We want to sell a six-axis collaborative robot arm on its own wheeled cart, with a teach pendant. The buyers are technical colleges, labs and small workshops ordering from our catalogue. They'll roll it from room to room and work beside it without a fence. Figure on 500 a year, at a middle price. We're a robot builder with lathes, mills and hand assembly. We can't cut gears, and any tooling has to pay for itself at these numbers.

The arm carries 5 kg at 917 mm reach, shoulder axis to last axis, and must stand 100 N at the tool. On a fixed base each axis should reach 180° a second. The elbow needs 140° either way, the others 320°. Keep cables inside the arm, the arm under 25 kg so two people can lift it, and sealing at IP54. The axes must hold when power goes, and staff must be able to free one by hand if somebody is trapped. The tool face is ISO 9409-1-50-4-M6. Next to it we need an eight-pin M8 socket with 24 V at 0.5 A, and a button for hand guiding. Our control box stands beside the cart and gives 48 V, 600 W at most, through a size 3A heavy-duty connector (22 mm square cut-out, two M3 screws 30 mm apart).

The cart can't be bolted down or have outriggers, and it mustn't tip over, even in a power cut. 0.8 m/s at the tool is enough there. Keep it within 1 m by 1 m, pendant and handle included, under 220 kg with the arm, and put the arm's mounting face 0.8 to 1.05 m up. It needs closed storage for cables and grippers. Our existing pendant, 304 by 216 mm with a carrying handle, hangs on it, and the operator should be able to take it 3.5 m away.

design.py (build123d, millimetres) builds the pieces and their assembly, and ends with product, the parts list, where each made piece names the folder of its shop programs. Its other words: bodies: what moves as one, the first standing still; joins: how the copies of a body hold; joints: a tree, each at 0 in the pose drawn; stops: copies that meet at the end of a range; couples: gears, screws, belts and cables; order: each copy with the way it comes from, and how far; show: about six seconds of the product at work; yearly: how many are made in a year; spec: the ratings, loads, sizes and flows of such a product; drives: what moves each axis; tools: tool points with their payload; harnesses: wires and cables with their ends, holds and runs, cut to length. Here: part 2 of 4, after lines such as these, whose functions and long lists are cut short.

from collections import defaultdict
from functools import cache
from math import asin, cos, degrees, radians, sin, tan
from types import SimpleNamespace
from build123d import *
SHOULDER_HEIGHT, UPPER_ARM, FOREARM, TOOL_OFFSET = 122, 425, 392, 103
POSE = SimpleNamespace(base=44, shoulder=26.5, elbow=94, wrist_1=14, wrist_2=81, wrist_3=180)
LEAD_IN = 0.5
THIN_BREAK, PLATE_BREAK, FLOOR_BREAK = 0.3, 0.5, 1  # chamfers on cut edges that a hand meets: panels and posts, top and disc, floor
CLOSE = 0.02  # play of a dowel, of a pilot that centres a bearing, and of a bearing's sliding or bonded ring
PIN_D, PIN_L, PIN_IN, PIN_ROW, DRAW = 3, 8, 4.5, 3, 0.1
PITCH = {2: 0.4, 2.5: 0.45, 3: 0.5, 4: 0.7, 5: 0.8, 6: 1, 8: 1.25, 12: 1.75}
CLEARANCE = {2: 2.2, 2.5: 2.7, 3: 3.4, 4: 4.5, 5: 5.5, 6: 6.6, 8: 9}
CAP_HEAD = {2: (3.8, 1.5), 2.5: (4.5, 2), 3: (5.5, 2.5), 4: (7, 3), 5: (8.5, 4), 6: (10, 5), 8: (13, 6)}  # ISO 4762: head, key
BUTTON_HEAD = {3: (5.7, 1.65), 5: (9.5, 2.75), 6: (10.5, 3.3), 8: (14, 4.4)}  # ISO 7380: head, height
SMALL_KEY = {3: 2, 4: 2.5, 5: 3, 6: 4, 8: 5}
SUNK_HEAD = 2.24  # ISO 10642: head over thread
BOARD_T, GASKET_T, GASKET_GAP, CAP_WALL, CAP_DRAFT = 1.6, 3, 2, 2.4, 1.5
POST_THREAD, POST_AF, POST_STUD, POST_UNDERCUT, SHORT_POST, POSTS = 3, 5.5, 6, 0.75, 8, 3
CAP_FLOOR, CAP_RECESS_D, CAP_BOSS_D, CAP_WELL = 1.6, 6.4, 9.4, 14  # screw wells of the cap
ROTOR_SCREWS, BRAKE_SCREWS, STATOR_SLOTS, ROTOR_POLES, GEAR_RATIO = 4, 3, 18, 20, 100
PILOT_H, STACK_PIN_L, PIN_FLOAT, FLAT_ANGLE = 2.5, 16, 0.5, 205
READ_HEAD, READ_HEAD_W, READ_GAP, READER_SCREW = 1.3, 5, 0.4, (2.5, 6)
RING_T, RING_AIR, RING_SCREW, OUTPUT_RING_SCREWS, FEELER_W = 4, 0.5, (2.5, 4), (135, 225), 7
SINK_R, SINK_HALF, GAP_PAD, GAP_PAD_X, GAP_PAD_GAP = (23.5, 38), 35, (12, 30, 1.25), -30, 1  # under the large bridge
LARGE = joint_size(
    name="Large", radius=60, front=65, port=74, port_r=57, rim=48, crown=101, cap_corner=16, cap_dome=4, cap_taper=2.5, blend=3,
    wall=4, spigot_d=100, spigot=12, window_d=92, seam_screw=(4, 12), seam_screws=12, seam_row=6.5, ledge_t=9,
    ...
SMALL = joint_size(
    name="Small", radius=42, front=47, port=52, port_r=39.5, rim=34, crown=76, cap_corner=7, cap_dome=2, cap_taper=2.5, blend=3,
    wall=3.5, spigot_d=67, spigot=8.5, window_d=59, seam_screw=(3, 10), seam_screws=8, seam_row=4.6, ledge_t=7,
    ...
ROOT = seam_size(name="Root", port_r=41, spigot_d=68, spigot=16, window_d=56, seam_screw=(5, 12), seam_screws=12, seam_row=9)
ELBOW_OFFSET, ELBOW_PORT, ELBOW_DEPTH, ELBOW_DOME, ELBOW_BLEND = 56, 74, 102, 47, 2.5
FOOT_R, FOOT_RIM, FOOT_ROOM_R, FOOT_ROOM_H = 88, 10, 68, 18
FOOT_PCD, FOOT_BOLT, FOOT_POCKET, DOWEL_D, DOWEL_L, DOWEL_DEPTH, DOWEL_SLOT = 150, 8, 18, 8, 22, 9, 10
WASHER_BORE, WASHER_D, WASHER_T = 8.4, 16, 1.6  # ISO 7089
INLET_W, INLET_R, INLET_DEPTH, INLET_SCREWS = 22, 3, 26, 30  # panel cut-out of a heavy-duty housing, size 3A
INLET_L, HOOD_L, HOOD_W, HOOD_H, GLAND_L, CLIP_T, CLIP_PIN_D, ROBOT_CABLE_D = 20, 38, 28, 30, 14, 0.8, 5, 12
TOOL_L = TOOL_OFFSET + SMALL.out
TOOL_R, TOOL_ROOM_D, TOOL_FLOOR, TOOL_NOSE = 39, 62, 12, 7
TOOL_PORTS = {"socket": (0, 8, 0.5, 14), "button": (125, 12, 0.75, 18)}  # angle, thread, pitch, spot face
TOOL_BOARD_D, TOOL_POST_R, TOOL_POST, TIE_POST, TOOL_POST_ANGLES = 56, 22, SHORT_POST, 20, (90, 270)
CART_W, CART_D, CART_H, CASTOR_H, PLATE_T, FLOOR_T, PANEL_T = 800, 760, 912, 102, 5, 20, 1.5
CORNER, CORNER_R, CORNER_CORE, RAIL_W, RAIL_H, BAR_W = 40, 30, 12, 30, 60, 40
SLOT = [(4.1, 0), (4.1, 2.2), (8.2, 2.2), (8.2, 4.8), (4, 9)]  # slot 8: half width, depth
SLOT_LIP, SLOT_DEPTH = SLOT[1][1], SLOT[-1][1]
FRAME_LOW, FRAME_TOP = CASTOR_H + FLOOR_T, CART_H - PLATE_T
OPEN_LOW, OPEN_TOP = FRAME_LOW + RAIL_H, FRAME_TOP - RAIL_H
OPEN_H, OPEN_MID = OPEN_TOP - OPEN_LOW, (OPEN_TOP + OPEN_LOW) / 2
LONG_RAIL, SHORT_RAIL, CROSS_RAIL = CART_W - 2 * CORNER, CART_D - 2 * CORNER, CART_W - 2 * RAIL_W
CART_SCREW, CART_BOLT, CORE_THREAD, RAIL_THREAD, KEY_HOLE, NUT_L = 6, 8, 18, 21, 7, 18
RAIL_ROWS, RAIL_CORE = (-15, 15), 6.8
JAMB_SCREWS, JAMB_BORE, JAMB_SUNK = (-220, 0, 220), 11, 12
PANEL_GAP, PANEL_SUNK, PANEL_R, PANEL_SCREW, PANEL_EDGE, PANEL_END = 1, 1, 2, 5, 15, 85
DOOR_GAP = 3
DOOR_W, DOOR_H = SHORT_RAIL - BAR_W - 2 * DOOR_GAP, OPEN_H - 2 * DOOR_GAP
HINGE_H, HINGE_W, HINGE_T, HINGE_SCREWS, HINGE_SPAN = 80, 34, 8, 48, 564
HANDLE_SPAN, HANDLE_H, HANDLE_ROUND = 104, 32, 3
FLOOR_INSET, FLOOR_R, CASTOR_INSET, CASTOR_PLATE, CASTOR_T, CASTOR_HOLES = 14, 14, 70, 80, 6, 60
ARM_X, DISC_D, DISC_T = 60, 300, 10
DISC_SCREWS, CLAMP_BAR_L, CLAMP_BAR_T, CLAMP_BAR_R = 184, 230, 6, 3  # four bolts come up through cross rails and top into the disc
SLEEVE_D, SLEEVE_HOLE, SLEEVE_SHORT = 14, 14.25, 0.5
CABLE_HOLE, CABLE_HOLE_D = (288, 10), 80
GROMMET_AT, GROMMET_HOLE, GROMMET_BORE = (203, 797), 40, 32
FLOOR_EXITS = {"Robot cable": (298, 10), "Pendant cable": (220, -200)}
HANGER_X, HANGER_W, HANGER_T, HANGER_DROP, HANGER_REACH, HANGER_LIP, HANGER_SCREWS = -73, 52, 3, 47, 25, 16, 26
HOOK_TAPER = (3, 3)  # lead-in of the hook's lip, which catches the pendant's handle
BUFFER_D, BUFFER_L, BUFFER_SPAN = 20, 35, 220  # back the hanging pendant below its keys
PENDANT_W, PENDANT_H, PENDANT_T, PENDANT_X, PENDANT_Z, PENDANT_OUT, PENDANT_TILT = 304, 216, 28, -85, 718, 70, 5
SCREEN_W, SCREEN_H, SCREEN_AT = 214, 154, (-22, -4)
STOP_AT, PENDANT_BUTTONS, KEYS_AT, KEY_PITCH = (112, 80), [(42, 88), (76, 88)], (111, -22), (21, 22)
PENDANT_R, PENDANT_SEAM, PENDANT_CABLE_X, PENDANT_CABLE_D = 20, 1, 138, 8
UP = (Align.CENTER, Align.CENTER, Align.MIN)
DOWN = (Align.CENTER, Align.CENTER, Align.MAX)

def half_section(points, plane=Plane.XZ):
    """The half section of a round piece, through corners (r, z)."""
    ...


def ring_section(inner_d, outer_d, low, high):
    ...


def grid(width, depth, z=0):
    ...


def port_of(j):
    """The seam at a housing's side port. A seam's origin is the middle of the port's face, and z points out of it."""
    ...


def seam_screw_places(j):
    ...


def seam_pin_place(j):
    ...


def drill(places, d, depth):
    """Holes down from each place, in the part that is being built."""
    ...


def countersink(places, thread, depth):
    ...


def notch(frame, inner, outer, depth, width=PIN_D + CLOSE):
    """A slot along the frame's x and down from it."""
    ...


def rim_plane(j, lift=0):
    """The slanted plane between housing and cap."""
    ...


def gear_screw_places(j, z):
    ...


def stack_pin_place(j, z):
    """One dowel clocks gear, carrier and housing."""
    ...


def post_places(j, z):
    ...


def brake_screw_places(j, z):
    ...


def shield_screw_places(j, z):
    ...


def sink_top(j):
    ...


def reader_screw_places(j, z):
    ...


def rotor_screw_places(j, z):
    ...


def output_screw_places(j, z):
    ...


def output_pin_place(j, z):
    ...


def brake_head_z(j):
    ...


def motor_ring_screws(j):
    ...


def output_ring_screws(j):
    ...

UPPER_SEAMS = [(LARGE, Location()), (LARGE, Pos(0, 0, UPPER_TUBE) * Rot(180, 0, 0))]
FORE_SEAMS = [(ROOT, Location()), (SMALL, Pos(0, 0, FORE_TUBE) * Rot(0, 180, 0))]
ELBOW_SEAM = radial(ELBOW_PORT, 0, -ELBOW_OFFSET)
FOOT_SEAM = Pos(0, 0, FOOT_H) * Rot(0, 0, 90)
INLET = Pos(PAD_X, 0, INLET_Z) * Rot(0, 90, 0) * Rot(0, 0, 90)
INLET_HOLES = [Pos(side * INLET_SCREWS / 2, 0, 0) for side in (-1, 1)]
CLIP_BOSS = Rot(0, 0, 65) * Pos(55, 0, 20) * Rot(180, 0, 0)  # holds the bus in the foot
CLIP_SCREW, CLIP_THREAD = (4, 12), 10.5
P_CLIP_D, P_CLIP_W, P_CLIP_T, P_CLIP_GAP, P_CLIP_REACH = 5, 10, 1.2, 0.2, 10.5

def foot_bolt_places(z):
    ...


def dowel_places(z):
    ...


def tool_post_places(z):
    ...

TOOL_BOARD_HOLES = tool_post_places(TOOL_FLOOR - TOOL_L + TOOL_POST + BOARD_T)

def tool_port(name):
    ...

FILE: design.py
def make_tool_board():
    with BuildPart() as board:
        Cylinder(TOOL_BOARD_D / 2, BOARD_T, align=UP)
        drill(tool_post_places(BOARD_T), POST_THREAD + 0.2, BOARD_T)
    return board.part


def make_tool_socket():
    with BuildPart() as socket:
        Cylinder(TOOL_PORTS["socket"][1] / 2, 7, align=DOWN)
        with BuildSketch():
            RegularPolygon(5.5, 6, major_radius=False)
        extrude(amount=4)
        revolve(half_section([(0, 4), (6, 4), (6, 14, 1), (0, 14)]), Axis.Z)  # with its dust cap on
    return socket.part


def make_tool_button():
    with BuildPart() as button:
        r = TOOL_PORTS["button"][1] / 2
        revolve(half_section([(0, -9), (r, -9), (r, 0), (7.5, 0), (7.5, 3, 1), (5, 3), (5, 4, 0.5), (0, 4)]), Axis.Z)
    return button.part


def make_cable_clip():
    """A nylon P-clip: the cable runs along y, the screw stands at +x."""
    loop, bend, end = (P_CLIP_D + P_CLIP_T) / 2, 1 + P_CLIP_T / 2, P_CLIP_REACH + P_CLIP_W / 2
    middle, upper = loop + P_CLIP_T / 2, 1.5 * P_CLIP_T + P_CLIP_GAP
    fall = degrees(asin((middle - upper - bend) / (loop + bend)))
    knee = (loop + bend) * cos(radians(fall))
    with BuildPart() as clip:
        with BuildLine(Plane.XZ) as path:
            Line((end, P_CLIP_T / 2), (0, P_CLIP_T / 2))
            CenterArc((0, middle), loop, -90, -270 - fall)
            CenterArc((knee, upper + bend), bend, 180 - fall, 90 + fall)
            Line((knee, upper), (end, upper))
        with BuildSketch(Plane((end, 0, P_CLIP_T / 2), x_dir=(0, 1, 0), z_dir=(-1, 0, 0))):
            Rectangle(P_CLIP_W, P_CLIP_T)
        sweep(path=path.line)
        drill([Pos(P_CLIP_REACH, 0, middle)], 4.4, middle)
        fillet(clip.edges().filter_by(Axis.Z).group_by(Axis.X)[-1], 0.4 * P_CLIP_W)
    return clip.part


CLIP_PINS = [Pos(0, 0, INLET_L + along) * Rot(90, 0, 0) for along in (-7, 12)]


def make_locking_clip():
    """A spring stirrup whose eyes hold the pins of plug and socket together."""
    with BuildPart() as clip:
        with BuildSketch(Plane.XY.offset(INLET_L - 12)):
            RectangleRounded(HOOD_W + 4 + 2 * CLIP_T, HOOD_H + 2 * CLIP_T, 2 + CLIP_T)
            RectangleRounded(HOOD_W + 4, HOOD_H, 2, mode=Mode.SUBTRACT)
        extrude(amount=29)
        split(bisect_by=Plane.YZ.offset(6), keep=Keep.BOTTOM)
        with Locations(*CLIP_PINS):
            Cylinder(CLIP_PIN_D / 2, 2 * HOOD_H, mode=Mode.SUBTRACT)
    return clip.part


def make_base_socket():
    with BuildPart() as socket:
        with BuildSketch():
            RectangleRounded(40, 28, 4)
        extrude(amount=3)
        with BuildSketch():
            RectangleRounded(23, 25, 3)
        extrude(amount=INLET_L + 8)
        with BuildSketch(Plane.XY.offset(INLET_L - 14)):  # the locking clip's saddle and pins
            RectangleRounded(16, HOOD_H, 2)
        extrude(amount=14)
        with Locations(CLIP_PINS[0]):
            Cylinder(CLIP_PIN_D / 2, HOOD_H + 2 * CLIP_T)
        with BuildSketch():  # the insert's tail
            RectangleRounded(INLET_W - 1, INLET_W - 1, 2)
        extrude(amount=-4)
        drill([Pos(0, 0, 3) * p for p in INLET_HOLES], CLEARANCE[3], 3)
    return socket.part


def make_base_plug():
    with BuildPart() as plug:
        with BuildSketch():
            RectangleRounded(HOOD_W, HOOD_H, 4)
        extrude(amount=HOOD_L)
        chamfer(plug.edges().group_by(Axis.Z)[-1], 2.5)
        with Locations(Pos(0, 0, -INLET_L) * CLIP_PINS[1]):
            Cylinder(CLIP_PIN_D / 2, HOOD_H + 2 * CLIP_T)
        with BuildSketch(Plane.XY.offset(HOOD_L)):  # cable gland M20
            RegularPolygon(11, 6, major_radius=False)
        extrude(amount=GLAND_L - 5)
        revolve(half_section([(0, HOOD_L), (10, HOOD_L), (10, HOOD_L + GLAND_L, 2.5), (0, HOOD_L + GLAND_L)]), Axis.Z)
        with BuildSketch():
            RectangleRounded(23, 25, 3)
        extrude(amount=8, mode=Mode.SUBTRACT)
    return plug.part


# ================================================================ cart
def slot_outline():
    """A T-slot that opens toward +y at the origin."""
    return [(u, -v) for u, v in SLOT[::-1]] + [(-u, -v) for u, v in SLOT]


def cut_slots(places):
    with Locations(*places):
        Polygon(*slot_outline(), align=None, mode=Mode.SUBTRACT)


def profile_section(height):
    """Slotted profile, 30 wide: the 60 high rail has two slots a side, the 40 high bar one."""
    rows = RAIL_ROWS if height == RAIL_H else (0,)
    with BuildSketch() as section:
        RectangleRounded(RAIL_W, height, 2)
        cut_slots([Rot(0, 0, turn) * Pos(0, height / 2) for turn in (0, 180)])
        cut_slots([Pos(side * RAIL_W / 2, y) * Rot(0, 0, -90 * side) for side in (-1, 1) for y in rows])
        with Locations(*[(0, y) for y in rows]):
            Circle(RAIL_CORE / 2, mode=Mode.SUBTRACT)
        if height == RAIL_H:
            RectangleRounded(RAIL_W - 4.4, 9.6, 1, mode=Mode.SUBTRACT)
            RectangleRounded(12, 17, 2, mode=Mode.SUBTRACT)
    return section.sketch


def corner_section():
    """The quarter-round corner post, from its inner corner."""
    with BuildSketch() as section:
        Rectangle(CORNER, CORNER, align=Align.MIN)
        fillet(section.vertices().sort_by_distance((CORNER, CORNER, 0))[0], CORNER_R)
        cut_slots([Pos(CORNER - RAIL_W / 2, 0) * Rot(0, 0, 180), Pos(0, CORNER - RAIL_W / 2) * Rot(0, 0, 90)])
        with BuildSketch(mode=Mode.SUBTRACT):
            with Locations((CORNER - CORNER_R, CORNER - CORNER_R)):
                Circle(CORNER_R - 2.5)
            with Locations((CORNER_CORE, CORNER_CORE)):
                Rectangle(CORNER, CORNER, align=Align.MIN, mode=Mode.INTERSECT)
                Circle(6, mode=Mode.SUBTRACT)
        with Locations((5.2, 5.2)):
            RectangleRounded(5.6, 5.6, 1, mode=Mode.SUBTRACT)
        with Locations((CORNER_CORE, CORNER_CORE)):
            Circle((CART_SCREW - PITCH[CART_SCREW]) / 2, mode=Mode.SUBTRACT)
    return section.sketch


def make_corner_post():
    length = FRAME_TOP - FRAME_LOW
    with BuildPart() as post:
        extrude(corner_section(), length)
        rims = [e for e in post.edges().filter_by(Plane.XY) if all(max(v.X, v.Y) > CORNER - THIN_BREAK for v in e.vertices())]
        chamfer(rims, THIN_BREAK)
        drill([Pos(CORNER_CORE, CORNER_CORE, z) for z in (CORE_THREAD, length)], CART_SCREW, CORE_THREAD)
    return post.part


PROFILES = {"Long rail": (RAIL_H, LONG_RAIL), "Short rail": (RAIL_H, SHORT_RAIL), "Bearer": (RAIL_H, SHORT_RAIL), "Cross rail": (RAIL_H, CROSS_RAIL),
            "Door jamb": (BAR_W, OPEN_H - 1), "Door stile": (BAR_W, DOOR_H), "Door rail": (BAR_W, DOOR_W - 2 * BAR_W)}
# Two screws stand in each end of a cross rail. Their heads lie in a bearer's slots, and a key reaches them through it
RAIL_ENDS = [Rot(0, turn, 0) * Pos(0, y, CROSS_RAIL / 2) for turn in (0, 180) for y in RAIL_ROWS]
KEY_HOLES = [Pos(RAIL_W / 2, y, side * DISC_SCREWS / 2) * Rot(0, 90, 0) for side in (-1, 1) for y in RAIL_ROWS]
RAIL_BOLTS = [Pos(0, RAIL_H / 2, ARM_X + side * DISC_SCREWS / 2) * Rot(-90, 0, 0) for side in (-1, 1)]
JAMB_HOLES = [Pos(0, -BAR_W / 2, z) * Rot(90, 0, 0) for z in JAMB_SCREWS]


def make_profile(name):
    height, length = PROFILES[name]
    with BuildPart() as profile:
        extrude(profile_section(height), length / 2, both=True)
        if name == "Bearer":
            drill(KEY_HOLES, KEY_HOLE, RAIL_W)
        elif name == "Cross rail":
            drill(RAIL_ENDS, CART_BOLT, RAIL_THREAD)
            drill(RAIL_BOLTS, SLEEVE_HOLE, RAIL_H)
        elif name == "Door jamb":
            drill(JAMB_HOLES, JAMB_BORE, JAMB_SUNK)
            drill(JAMB_HOLES, CLEARANCE[CART_SCREW], BAR_W)
    return profile.part


CLAMP_BAR_HOLES = [Pos(side * DISC_SCREWS / 2, 0, CLAMP_BAR_T) for side in (-1, 1)]


def make_clamp_bar():
    with BuildPart() as bar:
        with BuildSketch():
            RectangleRounded(CLAMP_BAR_L, RAIL_W, CLAMP_BAR_R)
        extrude(amount=CLAMP_BAR_T)
        drill(CLAMP_BAR_HOLES, CLEARANCE[CART_BOLT], CLAMP_BAR_T)
    return bar.part


def sleeve_profile():
    bore, r, length = CLEARANCE[CART_BOLT] / 2, SLEEVE_D / 2, RAIL_H - SLEEVE_SHORT
    return [(bore, 0), (r, 0, LEAD_IN), (r, length, LEAD_IN), (bore, length)]


def make_spacer_sleeve():
    with BuildPart() as sleeve:
        revolve(half_section(sleeve_profile()), Axis.Z)
    return sleeve.part


def top_nut_places(z):
    """A slot nut in each end of each top rail, pushed up to the post: front, door's side, back, far side."""
    sides = [(0, LONG_RAIL, CART_D), (90, SHORT_RAIL, CART_W), (180, LONG_RAIL, CART_D), (270, SHORT_RAIL, CART_W)]
    return [[Rot(0, 0, turn) * Pos(end * (along - NUT_L) / 2, (RAIL_W - across) / 2, z) for end in (-1, 1)] for turn, along, across in sides]


def top_screw_places(z):
    return core_places(z) + [p for side in top_nut_places(z) for p in side]


def core_places(z):
    return grid(LONG_RAIL + 2 * CORNER_CORE, SHORT_RAIL + 2 * CORNER_CORE, z)


def castor_places(z):
    return grid(CART_W - 2 * CASTOR_INSET, CART_D - 2 * CASTOR_INSET, z)


def castor_screw_places(z):
    return [castor * hole for castor in castor_places(z) for hole in grid(CASTOR_HOLES, CASTOR_HOLES)]


# The first dowel locates the disc. The second only clocks it, in a slot that points at the first
TOP_DOWELS = [Pos(ARM_X, 0) * p for p in dowel_places(PLATE_T)]
TOP_DOWEL_SLOT = TOP_DOWELS[1] * Rot(0, 0, 90), (DOWEL_D - DOWEL_SLOT) / 2, (DOWEL_SLOT - DOWEL_D) / 2, PLATE_T + 0.5, DOWEL_D + CLOSE


def make_top_plate():
    with BuildPart() as plate:
        with BuildSketch():
            RectangleRounded(CART_W, CART_D, CORNER_R)
        extrude(amount=PLATE_T)
        chamfer(plate.edges().filter_by(Plane.XY), PLATE_BREAK)
        drill([Pos(*CABLE_HOLE, PLATE_T)], CABLE_HOLE_D, PLATE_T)
        drill([Pos(ARM_X, 0) * p for p in grid(DISC_SCREWS, DISC_SCREWS, PLATE_T)], CLEARANCE[CART_BOLT], PLATE_T)
        drill(TOP_DOWELS[:1], DOWEL_D + CLOSE, PLATE_T)
        notch(*TOP_DOWEL_SLOT)
        countersink(top_screw_places(PLATE_T), CART_SCREW, PLATE_T)
    return plate.part


def make_floor_plate():
    with BuildPart() as plate:
        with BuildSketch():
            RectangleRounded(CART_W - 2 * FLOOR_INSET, CART_D - 2 * FLOOR_INSET, FLOOR_R)
        extrude(amount=FLOOR_T)
        chamfer(plate.edges().filter_by(Plane.XY), FLOOR_BREAK)
        countersink([p * Rot(180, 0, 0) for p in core_places(0)], CART_SCREW, FLOOR_T)
        drill(castor_screw_places(FLOOR_T), CART_BOLT, FLOOR_T)
        drill([Pos(*at, FLOOR_T) for at in FLOOR_EXITS.values()], GROMMET_HOLE, FLOOR_T)
    return plate.part


def make_mounting_disc():
    with BuildPart() as disc:
        Cylinder(DISC_D / 2, DISC_T, align=UP)
        chamfer(disc.edges().filter_by(Plane.XY), PLATE_BREAK)
        drill(foot_bolt_places(DISC_T), FOOT_BOLT, DISC_T)
        drill(dowel_places(DISC_T), DOWEL_D, DISC_T)
        drill(grid(DISC_SCREWS, DISC_SCREWS, DISC_T), CART_BOLT, DISC_T)
    return disc.part


OPENINGS = {"Front panel": (LONG_RAIL, OPEN_H), "Back panel": (LONG_RAIL, OPEN_H), "Side panel": (SHORT_RAIL, OPEN_H),
            "Door panel": (DOOR_W - 2 * BAR_W, DOOR_H - 2 * BAR_W)}


def block_places(name):
    """Three places on each edge of a panel's opening (bottom, right, top, left), with y pointing into the opening."""
    width, height = OPENINGS[name]
    edges = [(0, width, height), (90, height, width), (180, width, height), (270, height, width)]
    return [[Rot(0, 0, turn) * Pos(k * (along / 2 - PANEL_END), -across / 2) for k in (-1, 0, 1)] for turn, along, across in edges]


def buffer_places(z):
    """On the front panel, where the back of the tilted pendant just meets the buffers."""
    tilt = radians(PENDANT_TILT)
    below = (PENDANT_OUT + PANEL_SUNK - PENDANT_T / cos(tilt) - BUFFER_L) / tan(tilt)
    return [Pos(PENDANT_X + side * BUFFER_SPAN / 2, round(PENDANT_Z - below + BUFFER_D / 4 - OPEN_MID), z) for side in (-1, 1)]


def make_panel(name):
    width, height = OPENINGS[name]
    with BuildPart() as panel:
        with BuildSketch():
            RectangleRounded(width - 2 * PANEL_GAP, height - 2 * PANEL_GAP, PANEL_R)
        extrude(amount=PANEL_T)
        chamfer(panel.edges().filter_by(Plane.XY), THIN_BREAK)
        drill([p * Pos(0, PANEL_EDGE, PANEL_T) for edge in block_places(name) for p in edge], CLEARANCE[PANEL_SCREW], PANEL_T)
        if name == "Front panel":
            drill([Pos(GROMMET_AT[0], GROMMET_AT[1] - OPEN_MID, PANEL_T)], GROMMET_HOLE, PANEL_T)
            drill(buffer_places(PANEL_T), CLEARANCE[PANEL_SCREW], PANEL_T)
    return panel.part


HANGER_TOP = 14  # above its screws
HANGER_HOLES = [Pos(side * HANGER_SCREWS / 2, 0) for side in (-1, 1)]


def make_pendant_hanger():
    """A hook of bent strip; its back lies on z = 0 and it hangs toward -y."""
    t, drop, reach = HANGER_T, -HANGER_DROP, HANGER_REACH
    with BuildPart() as hanger:
        with BuildSketch(Plane.YZ) as section:
            Polygon((HANGER_TOP, 0), (HANGER_TOP, t), (drop + t, t), (drop + t, reach - t), (drop + HANGER_LIP, reach - t),
                    (drop + HANGER_LIP, reach), (drop, reach), (drop, 0), align=None)
            fillet(section.vertices().group_by(Axis.X)[1], t)
            fillet(section.vertices().group_by(Axis.X)[0], 2 * t)
        extrude(amount=HANGER_W / 2, both=True)
        with BuildSketch(Plane.XY.offset(reach)):
            tip, (narrower, lower) = drop + HANGER_LIP, HOOK_TAPER
            Polygon((HANGER_W / 2, tip - lower), (HANGER_W / 2, tip), (HANGER_W / 2 - narrower, tip), align=None)
            mirror(about=Plane.YZ)
        extrude(amount=-t, mode=Mode.SUBTRACT)
        drill([Pos(0, 0, t) * p for p in HANGER_HOLES], CLEARANCE[CART_SCREW], t)
    return hanger.part


# ================================================================ bought pieces of the cart
def tee_section(plane):
    """What slides in a slot: a neck between the lips and wings under them. The profile's face is y = 0."""
    half = [(3.9, -0.4), (3.9, -SLOT_LIP), (7.5, -SLOT_LIP), (7.5, -4.8), (3.9, 0.6 - SLOT_DEPTH)]
    return half_section(half + [(-u, v) for u, v in half[::-1]], plane)


def make_slot_nut():
    with BuildPart() as nut:
        extrude(tee_section(Plane.YZ), NUT_L / 2, both=True)
        drill([Location()], CART_SCREW, SLOT_DEPTH)
    return nut.part


CONNECTOR_LEG, CONNECTOR_SCREW = 28, 18
CONNECTOR_SCREWS = [Pos(CONNECTOR_SCREW, 0, 0) * Rot(-90, 0, 0), Pos(0, CONNECTOR_SCREW, 0) * Rot(0, 90, 0)]


def make_corner_connector():
    """Lies in the slots of two profiles whose faces are y = 0 and x = 0; the first butts against the second."""
    with BuildPart() as connector:
        extrude(tee_section(Plane.ZY), CONNECTOR_LEG, dir=(1, 0, 0))
        extrude(tee_section(Plane.ZX.offset(0.6 - SLOT_DEPTH)), CONNECTOR_LEG + SLOT_DEPTH - 0.6, dir=(0, 1, 0))
        with Locations((0, -4.4, 0)):
            Box(4, 8, 7.8)
        drill(CONNECTOR_SCREWS, CART_SCREW, SLOT_DEPTH)
    return connector.part


BLOCK_FACE = RAIL_W / 2 - PANEL_SUNK - PANEL_T  # from the slot's middle to the panel's back


def make_panel_block():
    with BuildPart() as block:
        extrude(tee_section(Plane.ZY), 6, both=True)
        Box(12, 2, 7.8)
        Box(22, PANEL_EDGE + 8, 2 * BLOCK_FACE, align=(Align.CENTER, Align.MIN, Align.CENTER))
        drill([Pos(0, PANEL_EDGE, BLOCK_FACE)], PANEL_SCREW, 12)
    return block.part


WHEEL_D, WHEEL_W, WHEEL_TRAIL, LEVELLING_X, SWIVEL_D, FORK_H = 63, 30, 28, -30, 60, 84
SPINDLE, SPINDLE_D, SPINDLE_IN = Pos(LEVELLING_X, 0, 24) * Rot(180, 0, 0), 12, 14
KING_PIN = [(r, FORK_H - depth) for r, depth in ((0, 0), (10, 0), (10, 6), (14, 6), (14, 10), (0, 10))]


def make_castor_plate():
    with BuildPart() as plate:
        with BuildSketch(Plane.XY.offset(CASTOR_H - CASTOR_T)):
            RectangleRounded(CASTOR_PLATE, CASTOR_PLATE, 10)
        extrude(amount=CASTOR_T)
        drill(grid(CASTOR_HOLES, CASTOR_HOLES, CASTOR_H), CLEARANCE[CART_BOLT], CASTOR_T)
        revolve(ring_section(0, SWIVEL_D, FORK_H, CASTOR_H - CASTOR_T), Axis.Z)
        revolve(half_section(KING_PIN), Axis.Z)
    return plate.part


def make_castor_body():
    """A cast fork whose cheeks flare out to the axle."""
    side = [(-56, 24), (-8, 24), (18, 19), (38, 19, 4), (44, 36), (31, FORK_H - 18), (26, FORK_H), (-26, FORK_H), (-31, FORK_H - 18), (-56, FORK_H - 18, 6)]
    cheek = [(33, 0), (33, 40), (24, 62), (23, FORK_H, 4)]
    with BuildPart() as body:
        extrude(half_section(side), CASTOR_PLATE, both=True)
        extrude(half_section(cheek + [(-y, *rest) for y, *rest in cheek[::-1]], Plane.YZ), CASTOR_PLATE, both=True, mode=Mode.INTERSECT)
        revolve(ring_section(0, SWIVEL_D, FORK_H - 12, FORK_H), Axis.Z)
        revolve(half_section(KING_PIN), Axis.Z, mode=Mode.SUBTRACT)
        with Locations(Pos(WHEEL_TRAIL, 0, WHEEL_D / 2) * Rot(90, 0, 0)):
            Cylinder(WHEEL_D / 2 + 3, WHEEL_W + 2, mode=Mode.SUBTRACT)
            Cylinder(4, 2 * cheek[0][0] + 4)
        with Locations((LEVELLING_X - 20, 0, 50)):  # window of the levelling wheel
            Box(16, 34, 14, mode=Mode.SUBTRACT)
        drill([SPINDLE], SPINDLE_D, 2 * SPINDLE_IN)
    return body.part


def make_castor_wheel():
    with BuildPart() as wheel:
        with Locations(Pos(WHEEL_TRAIL, 0, WHEEL_D / 2) * Rot(90, 0, 0)):
            Cylinder(WHEEL_D / 2, WHEEL_W)
            chamfer(wheel.edges().filter_by(GeomType.CIRCLE), 2)
            Cylinder(4, WHEEL_W, mode=Mode.SUBTRACT)
    return wheel.part


def make_castor_pad():
    with BuildPart() as pad:
        with Locations((LEVELLING_X, 0, 0)):
            Cone(26, 22, 14, align=UP)
            Cylinder(SPINDLE_D / 2, SPINDLE.position.Z + SPINDLE_IN, align=UP)
    return pad.part


HINGE_HOLES = [Pos((BAR_W + DOOR_GAP) / 2, side * HINGE_SCREWS / 2) for side in (-1, 1)]


def make_hinge_leaf(with_pin):
    """The pin is the y axis, level with the leaf's outer face."""
    with BuildPart() as leaf:
        with BuildSketch(Plane.XY.offset(-HINGE_T)):
            RectangleRounded(HINGE_W, HINGE_H, 5, align=(Align.MIN, Align.CENTER))
        extrude(amount=HINGE_T)
        with Locations(Rot(90, 0, 0)):
            Cylinder(HINGE_T - 1, HINGE_H)
        gaps = [(0, HINGE_H / 2 + 0.1)] if with_pin else [(side * HINGE_H / 2, HINGE_H / 2) for side in (-1, 1)]
        for y, length in gaps:
            with Locations(Pos(0, y, 0) * Rot(90, 0, 0)):
                Cylinder(HINGE_T + 0.5, length, mode=Mode.SUBTRACT)
        with Locations(Rot(90, 0, 0)):
            Cylinder(3 if with_pin else 3.04, HINGE_H, mode=Mode.ADD if with_pin else Mode.SUBTRACT)
        countersink(HINGE_HOLES, CART_SCREW, HINGE_T)
    return leaf.part


HANDLE_HOLES = [Pos(0, side * HANDLE_SPAN / 2) for side in (-1, 1)]


def make_door_handle():
    with BuildPart() as handle:
        with BuildSketch(Plane.YZ):
            RectangleRounded(HANDLE_SPAN + 20, 2 * HANDLE_H, 12)
            RectangleRounded(HANDLE_SPAN - 20, 2 * HANDLE_H - 22, 6, mode=Mode.SUBTRACT)
        extrude(amount=9, both=True)
        fillet(handle.edges().filter_by(Plane.YZ), HANDLE_ROUND)
        split(bisect_by=Plane.XY, keep=Keep.TOP)
        drill([Pos(0, 0, HANDLE_H) * p for p in HANDLE_HOLES], 11, HANDLE_H - 8)
        drill([Pos(0, 0, 8) * p for p in HANDLE_HOLES], CLEARANCE[CART_SCREW], 8)
    return handle.part


def make_door_catch():
    with BuildPart() as catch:
        with Locations((0, -10, 0)):
            Box(40, 40, 4, align=UP)
        with Locations((0, -24, 0)):
            Box(40, 12, 14, align=UP)
            Box(40, 16, 1.5, align=UP, mode=Mode.SUBTRACT)
        drill([Pos(0, 0, 4)], CLEARANCE[CART_SCREW], 4)
    return catch.part


def make_door_strike():
    with BuildPart() as strike:
        with Locations((0, -26, 0)):
            Box(36, 11, 1.5, align=UP)
    return strike.part


def make_grommet(hole, opening, plate, lip=4):
    """It is pushed in from above, and its tapered lip springs out under the plate."""
    r, bore = hole / 2, opening / 2
    with BuildPart() as grommet:
        revolve(half_section([(bore, -3), (r - 0.5, -3), (r + 1.5, -0.8), (r + 1.5, 0), (r, 0), (r, plate), (r + 5, plate),
                              (r + 5, plate + lip, lip / 2), (bore, plate + lip)]), Axis.Z)
    return grommet.part


def make_buffer():
    with BuildPart() as buffer:
        Cylinder(BUFFER_D / 2, BUFFER_L, align=UP)
        fillet(buffer.edges().sort_by(Axis.Z)[-1], 4)
        drill([Rot(180, 0, 0)], PANEL_SCREW, 10)
    return buffer.part


# The pendant's face is z = 0, with x to the right and y up.
FRONT = Pos(0, -CART_D / 2, 0) * Rot(90, 0, 0)
PENDANT = FRONT * Pos(PENDANT_X, PENDANT_Z, PENDANT_OUT) * Rot(PENDANT_TILT, 0, 0)
HANGER = FRONT * Pos(HANGER_X, OPEN_TOP + RAIL_H / 4, 0)
BAIL_D, BAIL_STRAIGHT, BAIL_END, BOOT_D, BOOT_L = 16, 56, (88, -24, 27), 15, 22
GRIP_AT, GRIP_T, ENABLING_AT = (20, 22), 20, (-72, 10)
BOOT = Pos(PENDANT_CABLE_X, 14 - PENDANT_H / 2, -PENDANT_T / 2) * Rot(0, 0, 45) * Rot(90, 0, 0)
# The handle lies on the hook's floor and against its lip.
BAIL = PENDANT.inverse() * HANGER * Pos(0, HANGER_T + BAIL_D / 2 - HANGER_DROP, HANGER_REACH - HANGER_T - BAIL_D / 2)
KEY_PLACES = [Pos(KEYS_AT[0] + (c - 0.5) * KEY_PITCH[0], KEYS_AT[1] + (r - 2.5) * KEY_PITCH[1]) for c in range(2) for r in range(6)]


def make_pendant_shell():
    with BuildPart() as shell:
        with BuildSketch():
            RectangleRounded(PENDANT_W, PENDANT_H, PENDANT_R)
        extrude(amount=-PENDANT_T)
        fillet(shell.edges().group_by(Axis.Z)[0] + shell.edges().group_by(Axis.Z)[-1], 6)
        with BuildSketch(Plane.XY.offset(-PENDANT_T / 2)):  # the seam between bezel and back
            RectangleRounded(PENDANT_W + 2 * PENDANT_SEAM, PENDANT_H + 2 * PENDANT_SEAM, PENDANT_R + PENDANT_SEAM)
            RectangleRounded(PENDANT_W - 2 * PENDANT_SEAM, PENDANT_H - 2 * PENDANT_SEAM, PENDANT_R - PENDANT_SEAM, mode=Mode.SUBTRACT)
        extrude(amount=PENDANT_SEAM / 2, both=True, mode=Mode.SUBTRACT)
        with BuildSketch(Plane.XY.offset(-PENDANT_T)):  # the rear grip
            with Locations(GRIP_AT):
                RectangleRounded(PENDANT_W - 56, PENDANT_H - 70, 36)
        extrude(amount=-GRIP_T)
        fillet(shell.edges().group_by(Axis.Z)[0], 12)
        with BuildLine() as arch:  # the handle, by which it is carried and hung up
            x, y, z = BAIL_END
            middle = Line(*[(BAIL * Pos(side * BAIL_STRAIGHT / 2, 0, 0)).position for side in (-1, 1)])
            for end, side in ((0, -1), (1, 1)):
                TangentArc(middle @ end, (BAIL * Pos(side * x, y, z)).position, tangent=(middle % end) * side)
        with BuildSketch(Plane(arch.wire() @ 0, z_dir=arch.wire() % 0)):
            Circle(BAIL_D / 2)
        sweep(path=arch.wire())
        with Locations(BOOT):
            Cylinder(BOOT_D / 2, BOOT_L, align=UP, mode=Mode.SUBTRACT)
        with Locations(SCREEN_AT):
            Box(SCREEN_W + 6, SCREEN_H + 6, 2, align=DOWN, mode=Mode.SUBTRACT)
    return shell.part


def make_pendant_plug():
    with BuildPart() as plug:
        revolve(half_section([(0, 0), (BOOT_D / 2, 0), (BOOT_D / 2, 0.6 * BOOT_L), (PENDANT_CABLE_D / 2 + 1.5, BOOT_L), (0, BOOT_L)]), Axis.Z)
    return plug.part


def make_pendant_screen():
    with BuildPart() as screen:
        Box(SCREEN_W - 2, SCREEN_H - 2, 2, align=DOWN)
    return screen.part


def make_pendant_bezel():
    with BuildPart() as bezel:
        with BuildSketch(Plane.XY.offset(-2)):
            Rectangle(SCREEN_W + 6, SCREEN_H + 6)
            Rectangle(SCREEN_W, SCREEN_H, mode=Mode.SUBTRACT)
        extrude(amount=2.5)
    return bezel.part


def make_pendant_key():
    with BuildPart() as key:
        with BuildSketch():
            RectangleRounded(15, 14, 3)
        extrude(amount=1.5)
    return key.part

def make_enabling_switch():
    """The three-position bar under the fingers on the rear grip"""
    with BuildPart() as switch:
        with BuildSketch():
            SlotOverall(60, 18, rotation=90)
        extrude(amount=6)
        fillet(switch.edges().group_by(Axis.Z)[-1], 3)
    return switch.part


def make_round_button(d, height):
    with BuildPart() as button:
        revolve(half_section([(0, 0), (d / 2, 0), (d / 2, height, 1.5), (0, height)]), Axis.Z)
    return button.part


def make_stop_button():
    with BuildPart() as button:
        revolve(half_section([(0, 0), (10, 0), (10, 8), (16, 10), (16, 20), (0, 20)]), Axis.Z)
        fillet(button.edges().filter_by(GeomType.CIRCLE).sort_by(Axis.Z)[-1], 5)
    return button.part


# ================================================================ standard parts
def cut_key_socket(across, top, depth):
    extrude(hexagon(across, top), -depth, mode=Mode.SUBTRACT)


def hexagon(across, z):
    with BuildSketch(Plane.XY.offset(z)) as sketch:
        RegularPolygon(across / 2, 6, major_radius=False)
    return sketch.sketch


@cache
def make_cap_screw(d, length):
    head, key = CAP_HEAD[d]
    with BuildPart() as screw:
        revolve(half_section([(0, -length), (d / 2, -length, 0.12 * d), (d / 2, 0), (head / 2, 0), (head / 2, d), (0, d)]), Axis.Z)
        cut_key_socket(key, d, 0.55 * d)
    return screw.part


@cache
def make_sunk_screw(d, length):
    head = SUNK_HEAD * d / 2
    with BuildPart() as screw:
        revolve(half_section([(0, -length), (d / 2, -length, 0.1 * d), (d / 2, d / 2 - head), (head, 0), (0, 0)]), Axis.Z)
        cut_key_socket(SMALL_KEY[d], 0, 0.44 * d)
    return screw.part


@cache
def make_button_screw(d, length):
    head, high = BUTTON_HEAD[d]
    with BuildPart() as screw:
        revolve(half_section([(0, -length), (d / 2, -length, 0.12 * d), (d / 2, 0), (head / 2, 0), (head / 2, 0.15 * high),
                              (0.4 * head, 0.6 * high), (0.22 * head, high), (0, high)]), Axis.Z)
        cut_key_socket(SMALL_KEY[d], high, 0.6 * high)
    return screw.part


def make_set_screw(d, length):
    with BuildPart() as screw:
        revolve(half_section([(0, -length), (d / 2, -length, 0.1 * d), (d / 2, 0), (0, 0)]), Axis.Z)
        cut_key_socket(round(d / 2 + 0.01, 1), 0, d / 2)
    return screw.part


def standoff_thread(length):
    return min(length - 1.5, POST_STUD)


def make_standoff(length):
    pitch = PITCH[POST_THREAD]
    with BuildPart() as standoff:
        Cylinder(0.59 * POST_AF, length, align=UP)
        chamfer(standoff.edges().filter_by(GeomType.CIRCLE), 0.08 * POST_AF)
        with BuildSketch():
            RegularPolygon(POST_AF / 2, 6, major_radius=False, rotation=30)
        extrude(amount=length, mode=Mode.INTERSECT)
        drill([Pos(0, 0, length)], POST_THREAD, standoff_thread(length))
        Cylinder(POST_THREAD / 2 - 0.65 * pitch, POST_UNDERCUT, align=DOWN)
        with Locations((0, 0, -POST_UNDERCUT)):
            Cylinder(POST_THREAD / 2, POST_STUD - POST_UNDERCUT, align=DOWN)
        chamfer(standoff.edges().group_by(Axis.Z)[0], 0.6 * pitch)
    return standoff.part


def make_washer():
    with BuildPart() as washer:
        revolve(ring_section(WASHER_BORE, WASHER_D, 0, WASHER_T), Axis.Z)
    return washer.part


def make_dowel(d, length):
    with BuildPart() as dowel:
        revolve(half_section([(0, 0), (d / 2, 0, d / 10), (d / 2, length, d / 10), (0, length)]), Axis.Z)
    return dowel.part


# ================================================================ where the axes lie
def joint_on(j, seam, angle):
    """A joint whose output is fixed in that seam."""
    return seam * Pos(0, 0, -j.out) * Rot(0, 0, angle)


def seam_of(j, joint, angle):
    """The seam that a joint's output turns."""
    return joint * Rot(0, 0, angle) * Pos(0, 0, j.out)


FOOT = Pos(ARM_X, 0, CART_H + DISC_T)
SEAM_1, CABLE_CLIP = FOOT * FOOT_SEAM, FOOT * CLIP_BOSS * Pos(-P_CLIP_REACH, 0, 0)
J1 = joint_on(LARGE, SEAM_1, POSE.base - 180)
SEAM_2 = J1 * port_of(LARGE)
J2 = joint_on(LARGE, SEAM_2, 180 - POSE.shoulder)
J3 = J2 * Pos(UPPER_ARM, 0, 0) * Rot(0, 0, 180)
SEAM_3 = seam_of(LARGE, J3, 180 + POSE.elbow)
J4 = SEAM_3 * Pos(FOREARM, 0, -ELBOW_OFFSET) * Rot(0, 180, 0)
SEAM_4 = seam_of(SMALL, J4, 180 + POSE.wrist_1)
J5 = SEAM_4 * port_of(SMALL).inverse()
SEAM_5 = seam_of(SMALL, J5, 180 + POSE.wrist_2)
J6 = SEAM_5 * port_of(SMALL).inverse()
SEAM_6 = seam_of(SMALL, J6, POSE.wrist_3)

# ================================================================ copies, joins and order of assembly
LINKS = ["frame", "shoulder", "upper arm", "forearm", "wrist 1", "wrist 2", "tool"]
PLACES, BODIES, JOINS, JOINTS, COUPLES, DRIVES = defaultdict(list), {name: [] for name in LINKS}, [], [], [], []


def put(piece, body, *places):
    """Sets copies of a piece on a body, and gives their names."""
    names = [f"{piece}-{len(PLACES[piece]) + k + 1}" for k in range(len(places))]
    PLACES[piece] += places
    BODIES.setdefault(body, []).extend(names)
    return names


def copies(piece, shape):
    return [place * shape for place in PLACES[piece]]


def point(frame, *at):
    return [round(v, 4) for v in (frame * Pos(*at or (0, 0, 0))).position]


def way(frame, *along):
    return [round(v, 7) for v in (frame * Pos(*along or (0, 0, 1))).position - frame.position]


def step(names, frame, travel):
    """They come along the frame's z: from +z, or from -z if travel is negative."""
    return {"put": names, "from": way(frame, 0, 0, 1 if travel > 0 else -1), "travel": abs(travel)}


def group(name, first, *steps):
    return {"group": name, "steps": [{"put": first}, *steps]}


def join(a, b, how):
    JOINS.extend([one, b[0], how] for one in a)
    return a


def screws(kind, size, body, frame, places):
    return put(f"{kind} screw M{size[0]}x{size[1]}", body, *[frame * p for p in places])


FLIP, ALONG_X, ALONG_Y, WORLD = Rot(180, 0, 0), Rot(0, 90, 0), Rot(0, 0, 90) * Rot(0, 90, 0), Location()
SEAM_PIN = f"Dowel {PIN_D}x{PIN_L}"


def seam_pin(j, seam, body, spigot):
    place = seam * seam_pin_place(j)
    return step(join(put(SEAM_PIN, body, place * Pos(0, 0, -PIN_IN)), spigot, "press"), place, 10)


def build_joint(name, j, at, seam, fixed, output):
    """One joint, built aside: its housing belongs to the body fixed, its output flange to the body output."""
    spun, turned = f"{name} rotor", seam * Pos(0, 0, -j.out)

    def one(piece, body=fixed, z=0):
        return put(f"{j.name} {piece}", body, (turned if body == output else at) * Pos(0, 0, z))

    def posts(length, z):
        return step(put(f"Standoff M3x{length}", fixed, *[at * p for p in post_places(j, z)]), at, 60)

    def lock_ring(body, places):
        return [step(screws("Set", RING_SCREW, body, at, [p]), at * p, 15) for p in places]

    def bush(place):
        return step(join(put(f"{j.name} cable bush", output, at * place), tube, "press"), at * place, 15)

    generator, cup, hub = one("wave generator", spun), one("flexspline", output), one("output bearing inner ring", output)
    gear = one("output bearing outer ring") + one("output bearing rollers") + one("circular spline")
    gear += hub + cup + generator
    gear += one("input bearing outer ring", output, j.input_bearing_z) + one("input bearing inner ring", spun, j.input_bearing_z)
    shaft, carrier, shield, tube = one("rotor shaft", spun), one("motor carrier"), one("end shield"), one("cable tube", output)
    flange = one("output flange", output, j.out)
    rotor, stator = join(one("rotor", spun), shaft, "glue"), join(one("stator"), carrier, "glue")
    # The gear's input bearing locates the shaft both ways. The rear one slides on by hand, with a medium retainer that cures
    # once the carrier is on and so takes up the pilots' play; its outer ring floats.
    bearing = one("rotor bearing outer ring", z=j.bearing_z) + join(one("rotor bearing inner ring", spun, j.bearing_z), shaft, "glue")
    # The tube's bearing is bonded onto its shoulder with a retainer for 150 C, which only keeps it from creeping round.
    tube_bearing = join(one("tube bearing outer ring", z=j.tube_bearing_z), shield, "glue") + one("tube bearing inner ring", output, j.tube_bearing_z)
    stack_pin = put(f"Dowel {j.gear_screw[0]}x{STACK_PIN_L}", fixed, at * stack_pin_place(j, j.seat - 6))
    # The output's dowel slides into the gear with retainer, since a press would load the rollers.
    output_pin = join(put(SEAM_PIN, output, seam * output_pin_place(j, PIN_IN - PIN_L)), hub, "glue")
    pad = [step(join(put("Gap pad", fixed, at * Pos(GAP_PAD_X, 0, sink_top(j))), shield, "glue"), at, 10)] if j.sink else []
    parent, child = sorted((fixed, output), key=LINKS.index)
    low, high = RANGES[name]
    JOINTS.append({"name": name, "type": "hinge", "on": parent, "moves": child, "at": point(seam), "axis": way(at), "range": [low, high]})
    JOINTS.append({"name": spun, "type": "hinge", "on": fixed, "moves": spun, "at": point(at, 0, 0, j.floor), "axis": way(at)})
    COUPLES.append({"follows": spun, "drive": name, "ratio": GEAR_RATIO if child == fixed else -GEAR_RATIO,
                    "between": generator + cup, "unit": True})
    DRIVES.append({"joint": name, "by": stator + rotor, **TORQUES[j.name], "speed": 180, "brake": True})
    return [
        group(f"{name} shaft", shaft, step(rotor, at, 70)),
        group(f"{name} carrier", carrier, step(join(stack_pin, carrier, "press"), at, -15), step(stator, at, -70)),
        group(f"{name} flange", flange, seam_pin(j, seam, output, flange),
              step(join(tube, flange, "press"), at, 15), bush(Pos(0, 0, j.out - j.flange_web) * FLIP)),
        group(f"{name} shield", shield, step(tube_bearing, at, 15), step(one("encoder reader"), at, 15),
              step(screws("Cap", READER_SCREW, fixed, at, reader_screw_places(j, j.reader + BOARD_T)), at, 15)),
        group(name, gear,
              step([f"@{name} shaft"], at, 10),
              step(screws("Cap", j.rotor_screw, spun, at, rotor_screw_places(j, j.stack_top)), at, 70),
              step(bearing, at, 40),
              step(one("wave spring", z=j.bearing_z + j.bearing_w), at, 30),
              step([f"@{name} carrier"], at, 100),
              step(one("housing"), at, 130),
              step(screws("Cap", j.gear_screw, fixed, at, [p * FLIP for p in gear_screw_places(j, j.seat - j.gear_flange)]), at, -40),
              step(one("brake") + one("brake disc", spun), at, 45),
              step(screws("Cap", j.brake_screw, fixed, at, brake_screw_places(j, brake_head_z(j))), at, 50),
              step(one("motor encoder ring", spun), at, 30),
              step([f"@{name} shield"], at, 50),
              step(screws("Cap", j.shield_screw, fixed, at, shield_screw_places(j, j.reader)), at, 50),
              *lock_ring(spun, motor_ring_screws(j)),
              step(output_pin, at, -10),
              step([f"@{name} flange"], at, -135),
              step(screws("Cap", j.output_screw, output, seam, [p * FLIP for p in output_screw_places(j, -j.flange_web)]), at, -25),
              step(put(f"{j.name} output encoder ring", output, at), at, 25),
              *lock_ring(output, output_ring_screws(j)),
              bush(Pos(0, 0, j.tube_top)),
              posts(SHORT_POST, j.reader), *pad,
              step(one("drive board", z=j.board), at, 25),
              posts(j.top_post, j.board + BOARD_T))]


def pinned_tube(piece, body, frame, seams):
    tube = put(piece, body, frame)
    return group(f"{body} tube", tube, *[seam_pin(j, frame * seam, body, tube) for j, seam in seams])


def close_seam(j, seam, body, colour):
    """The radial screws of a seam, and the band that is stretched over them."""
    places = [seam * p for p in seam_screw_places(j)]
    steps = [step(screws("Sunk", j.seam_screw, body, p, [WORLD]), p, 20) for p in places]
    return [*steps, {"put": put(f"{j.name} {colour} band", body, seam), "in_place": "opened"}]


def close_cap(j, at, body, housing):
    gasket = join(put(f"{j.name} cap gasket", body, at * rim_plane(j).location), [housing], "glue")
    return [step(gasket, at, 80), step(put(f"{j.name} cap", body, at), at, 80),
            step(put("Sealing screw", body, *[at * p for p in post_places(j, j.cap_seat + CAP_FLOOR)]), at, 20)]


# These are the arm's own ranges: on the cart, the controller's work space keeps J2 and J3 off the top. Its model of the
# arm also keeps J6 and the tool off the forearm: J4 stays out of 125 to 235 degrees from straight unless J5 is within 20 of square.
RANGES = {name: (-limit - now, limit - now) for name, limit, now in (
    ("J1", 360, POSE.base), ("J2", 360, -POSE.shoulder), ("J3", 160, POSE.elbow),
    ("J4", 360, POSE.wrist_1), ("J5", 360, POSE.wrist_2), ("J6", 360, 0))}
PICK_AND_PLACE = [(-21, 13, 20, -3.5, 9, -185, 1.1), (-21, 43, 44.5, 51, 9, -185, 0.7), (-21, 13, 20, -3.5, 9, -185, 0.7),
                  (27, 20, -10, -26.5, -70, 0, 1.1), (75, 13, 20, -3.5, 9, 185, 1.1), (75, 43, 44.5, 51, 9, 185, 0.7), (0, 0, 0, 0, 0, 0, 1.3)]
# The gears set both limits. At 70% efficiency and 0.12 N m/A they take 16.7 / 24.3 A of a large motor (13.6 / 19.8 rms in a lead)
# and 1.7 / 4.3 A of a small one. At 180 degrees a second either motor gives back 38 V, and needs 43 V at most for its peak.
TORQUES = {"Large": {"rated": 140, "peak": 204}, "Small": {"rated": 14, "peak": 36}}
AXES = [("J1", LARGE, J1, SEAM_1, "shoulder", "frame"), ("J2", LARGE, J2, SEAM_2, "upper arm", "shoulder"),
        ("J3", LARGE, J3, SEAM_3, "upper arm", "forearm"), ("J4", SMALL, J4, SEAM_4, "forearm", "wrist 1"),
        ("J5", SMALL, J5, SEAM_5, "wrist 1", "wrist 2"), ("J6", SMALL, J6, SEAM_6, "wrist 2", "tool")]


def of_joint(k, piece):
    """The name of that piece's copy in the k-th joint, from 0."""
    return f"{AXES[k][1].name} {piece}-{k % 3 + 1}"


def build_arm():
    order = [s for axis in AXES for s in build_joint(*axis)]
    inlet, upper, fore = FOOT * INLET, J2 * port_of(LARGE), SEAM_3 * ELBOW_SEAM
    floor, socket, button = TOOL_FLOOR - TOOL_L, SEAM_6 * tool_port("socket"), SEAM_6 * tool_port("button")
    order += [
        group("tool end", put("Tool flange", "tool", SEAM_6),
              step(put(f"Standoff M3x{TOOL_POST}", "tool", *[SEAM_6 * p for p in tool_post_places(floor)]), SEAM_6, 55),
              step(put("Tool board", "tool", SEAM_6 * Pos(0, 0, floor + TOOL_POST)), SEAM_6, 45),
              step(screws("Button", (3, 5), "tool", SEAM_6, TOOL_BOARD_HOLES[:1]), SEAM_6, 45),
              step(put(f"Standoff M3x{TIE_POST}", "tool", SEAM_6 * TOOL_BOARD_HOLES[1]), SEAM_6, 45),
              step(put("Tool socket", "tool", socket), socket, 15), step(put("Guiding button", "tool", button), button, 15)),
        group("foot", put("Foot", "frame", FOOT),
              step(put("Base socket", "frame", inlet), inlet, 20),
              step(screws("Cap", (3, 10), "frame", inlet * Pos(0, 0, 3), INLET_HOLES), inlet, 40),
              step(put("Cable clip", "frame", CABLE_CLIP), CABLE_CLIP, 30),
              step(screws("Cap", CLIP_SCREW, "frame", FOOT * CLIP_BOSS, [Pos(0, 0, 2 * P_CLIP_T + P_CLIP_GAP)]), CABLE_CLIP, 35)),
        pinned_tube("Upper arm", "upper arm", upper, UPPER_SEAMS), pinned_tube("Forearm", "forearm", fore, FORE_SEAMS),
        step(["@foot"], FOOT, 20),  # on a bead of sealant inside its bolts and dowels
        step(put("Foot washer", "frame", *[FOOT * p for p in foot_bolt_places(FOOT_RIM)]), FOOT, 60),
        step(screws("Cap", (FOOT_BOLT, 20), "frame", FOOT, foot_bolt_places(FOOT_RIM + WASHER_T)), FOOT, 70),
        step(["@J1"], J1, 20), *close_seam(LARGE, SEAM_1, "frame", "blue"),
        step(["@J2"], J2, 20), *close_seam(LARGE, SEAM_2, "shoulder", "blue"),
        step(["@upper arm tube"], upper, 20), *close_seam(LARGE, upper, "upper arm", "white"),
        step(["@J3"], upper, 20), *close_seam(LARGE, J3 * port_of(LARGE), "upper arm", "white"),
        step(put("Elbow", "forearm", SEAM_3), SEAM_3, -20), *close_seam(LARGE, SEAM_3, "forearm", "blue"),
        step(["@forearm tube"], fore, 20), *close_seam(ROOT, fore, "forearm", "white"),
        step(["@J4"], fore, 20), *close_seam(SMALL, J4 * port_of(SMALL), "forearm", "white"),
        step(["@J5"], SEAM_4, -20), *close_seam(SMALL, SEAM_4, "wrist 1", "blue"),
        step(["@J6"], SEAM_5, -20), *close_seam(SMALL, SEAM_5, "wrist 2", "blue"),
        step(["@tool end"], SEAM_6, -20), *close_seam(SMALL, SEAM_6, "tool", "blue")]
    for k, (_, j, at, _, body, _) in enumerate(AXES):
        order += close_cap(j, at, body, of_joint(k, "housing"))
    return [*order, step(put("Base plug", "frame", inlet * Pos(0, 0, INLET_L)), inlet, 20),
            step(join(put("Locking clip", "frame", inlet), ["Base socket-1"], "snap"), inlet * ALONG_X, -25)]


def cart_side(turn, half):
    """The middle of a side's opening, in the plane of its slots; z points outward."""
    return Rot(0, 0, turn) * Pos(0, RAIL_W / 2 - half, OPEN_MID) * Rot(90, 0, 0)


SIDES = {"Front panel": cart_side(0, CART_D / 2), "Back panel": cart_side(180, CART_D / 2), "Side panel": cart_side(270, CART_W / 2)}
DOOR_SIDE = cart_side(90, CART_W / 2)
DOOR = DOOR_SIDE * Pos(BAR_W / 2, 0, 0)
HINGES = [DOOR * Pos(-(DOOR_W + DOOR_GAP) / 2, side * HINGE_SPAN / 2, RAIL_W / 2 + HINGE_T) for side in (1, -1)]
GROMMET = SIDES["Front panel"] * Pos(GROMMET_AT[0], GROMMET_AT[1] - OPEN_MID, BLOCK_FACE)
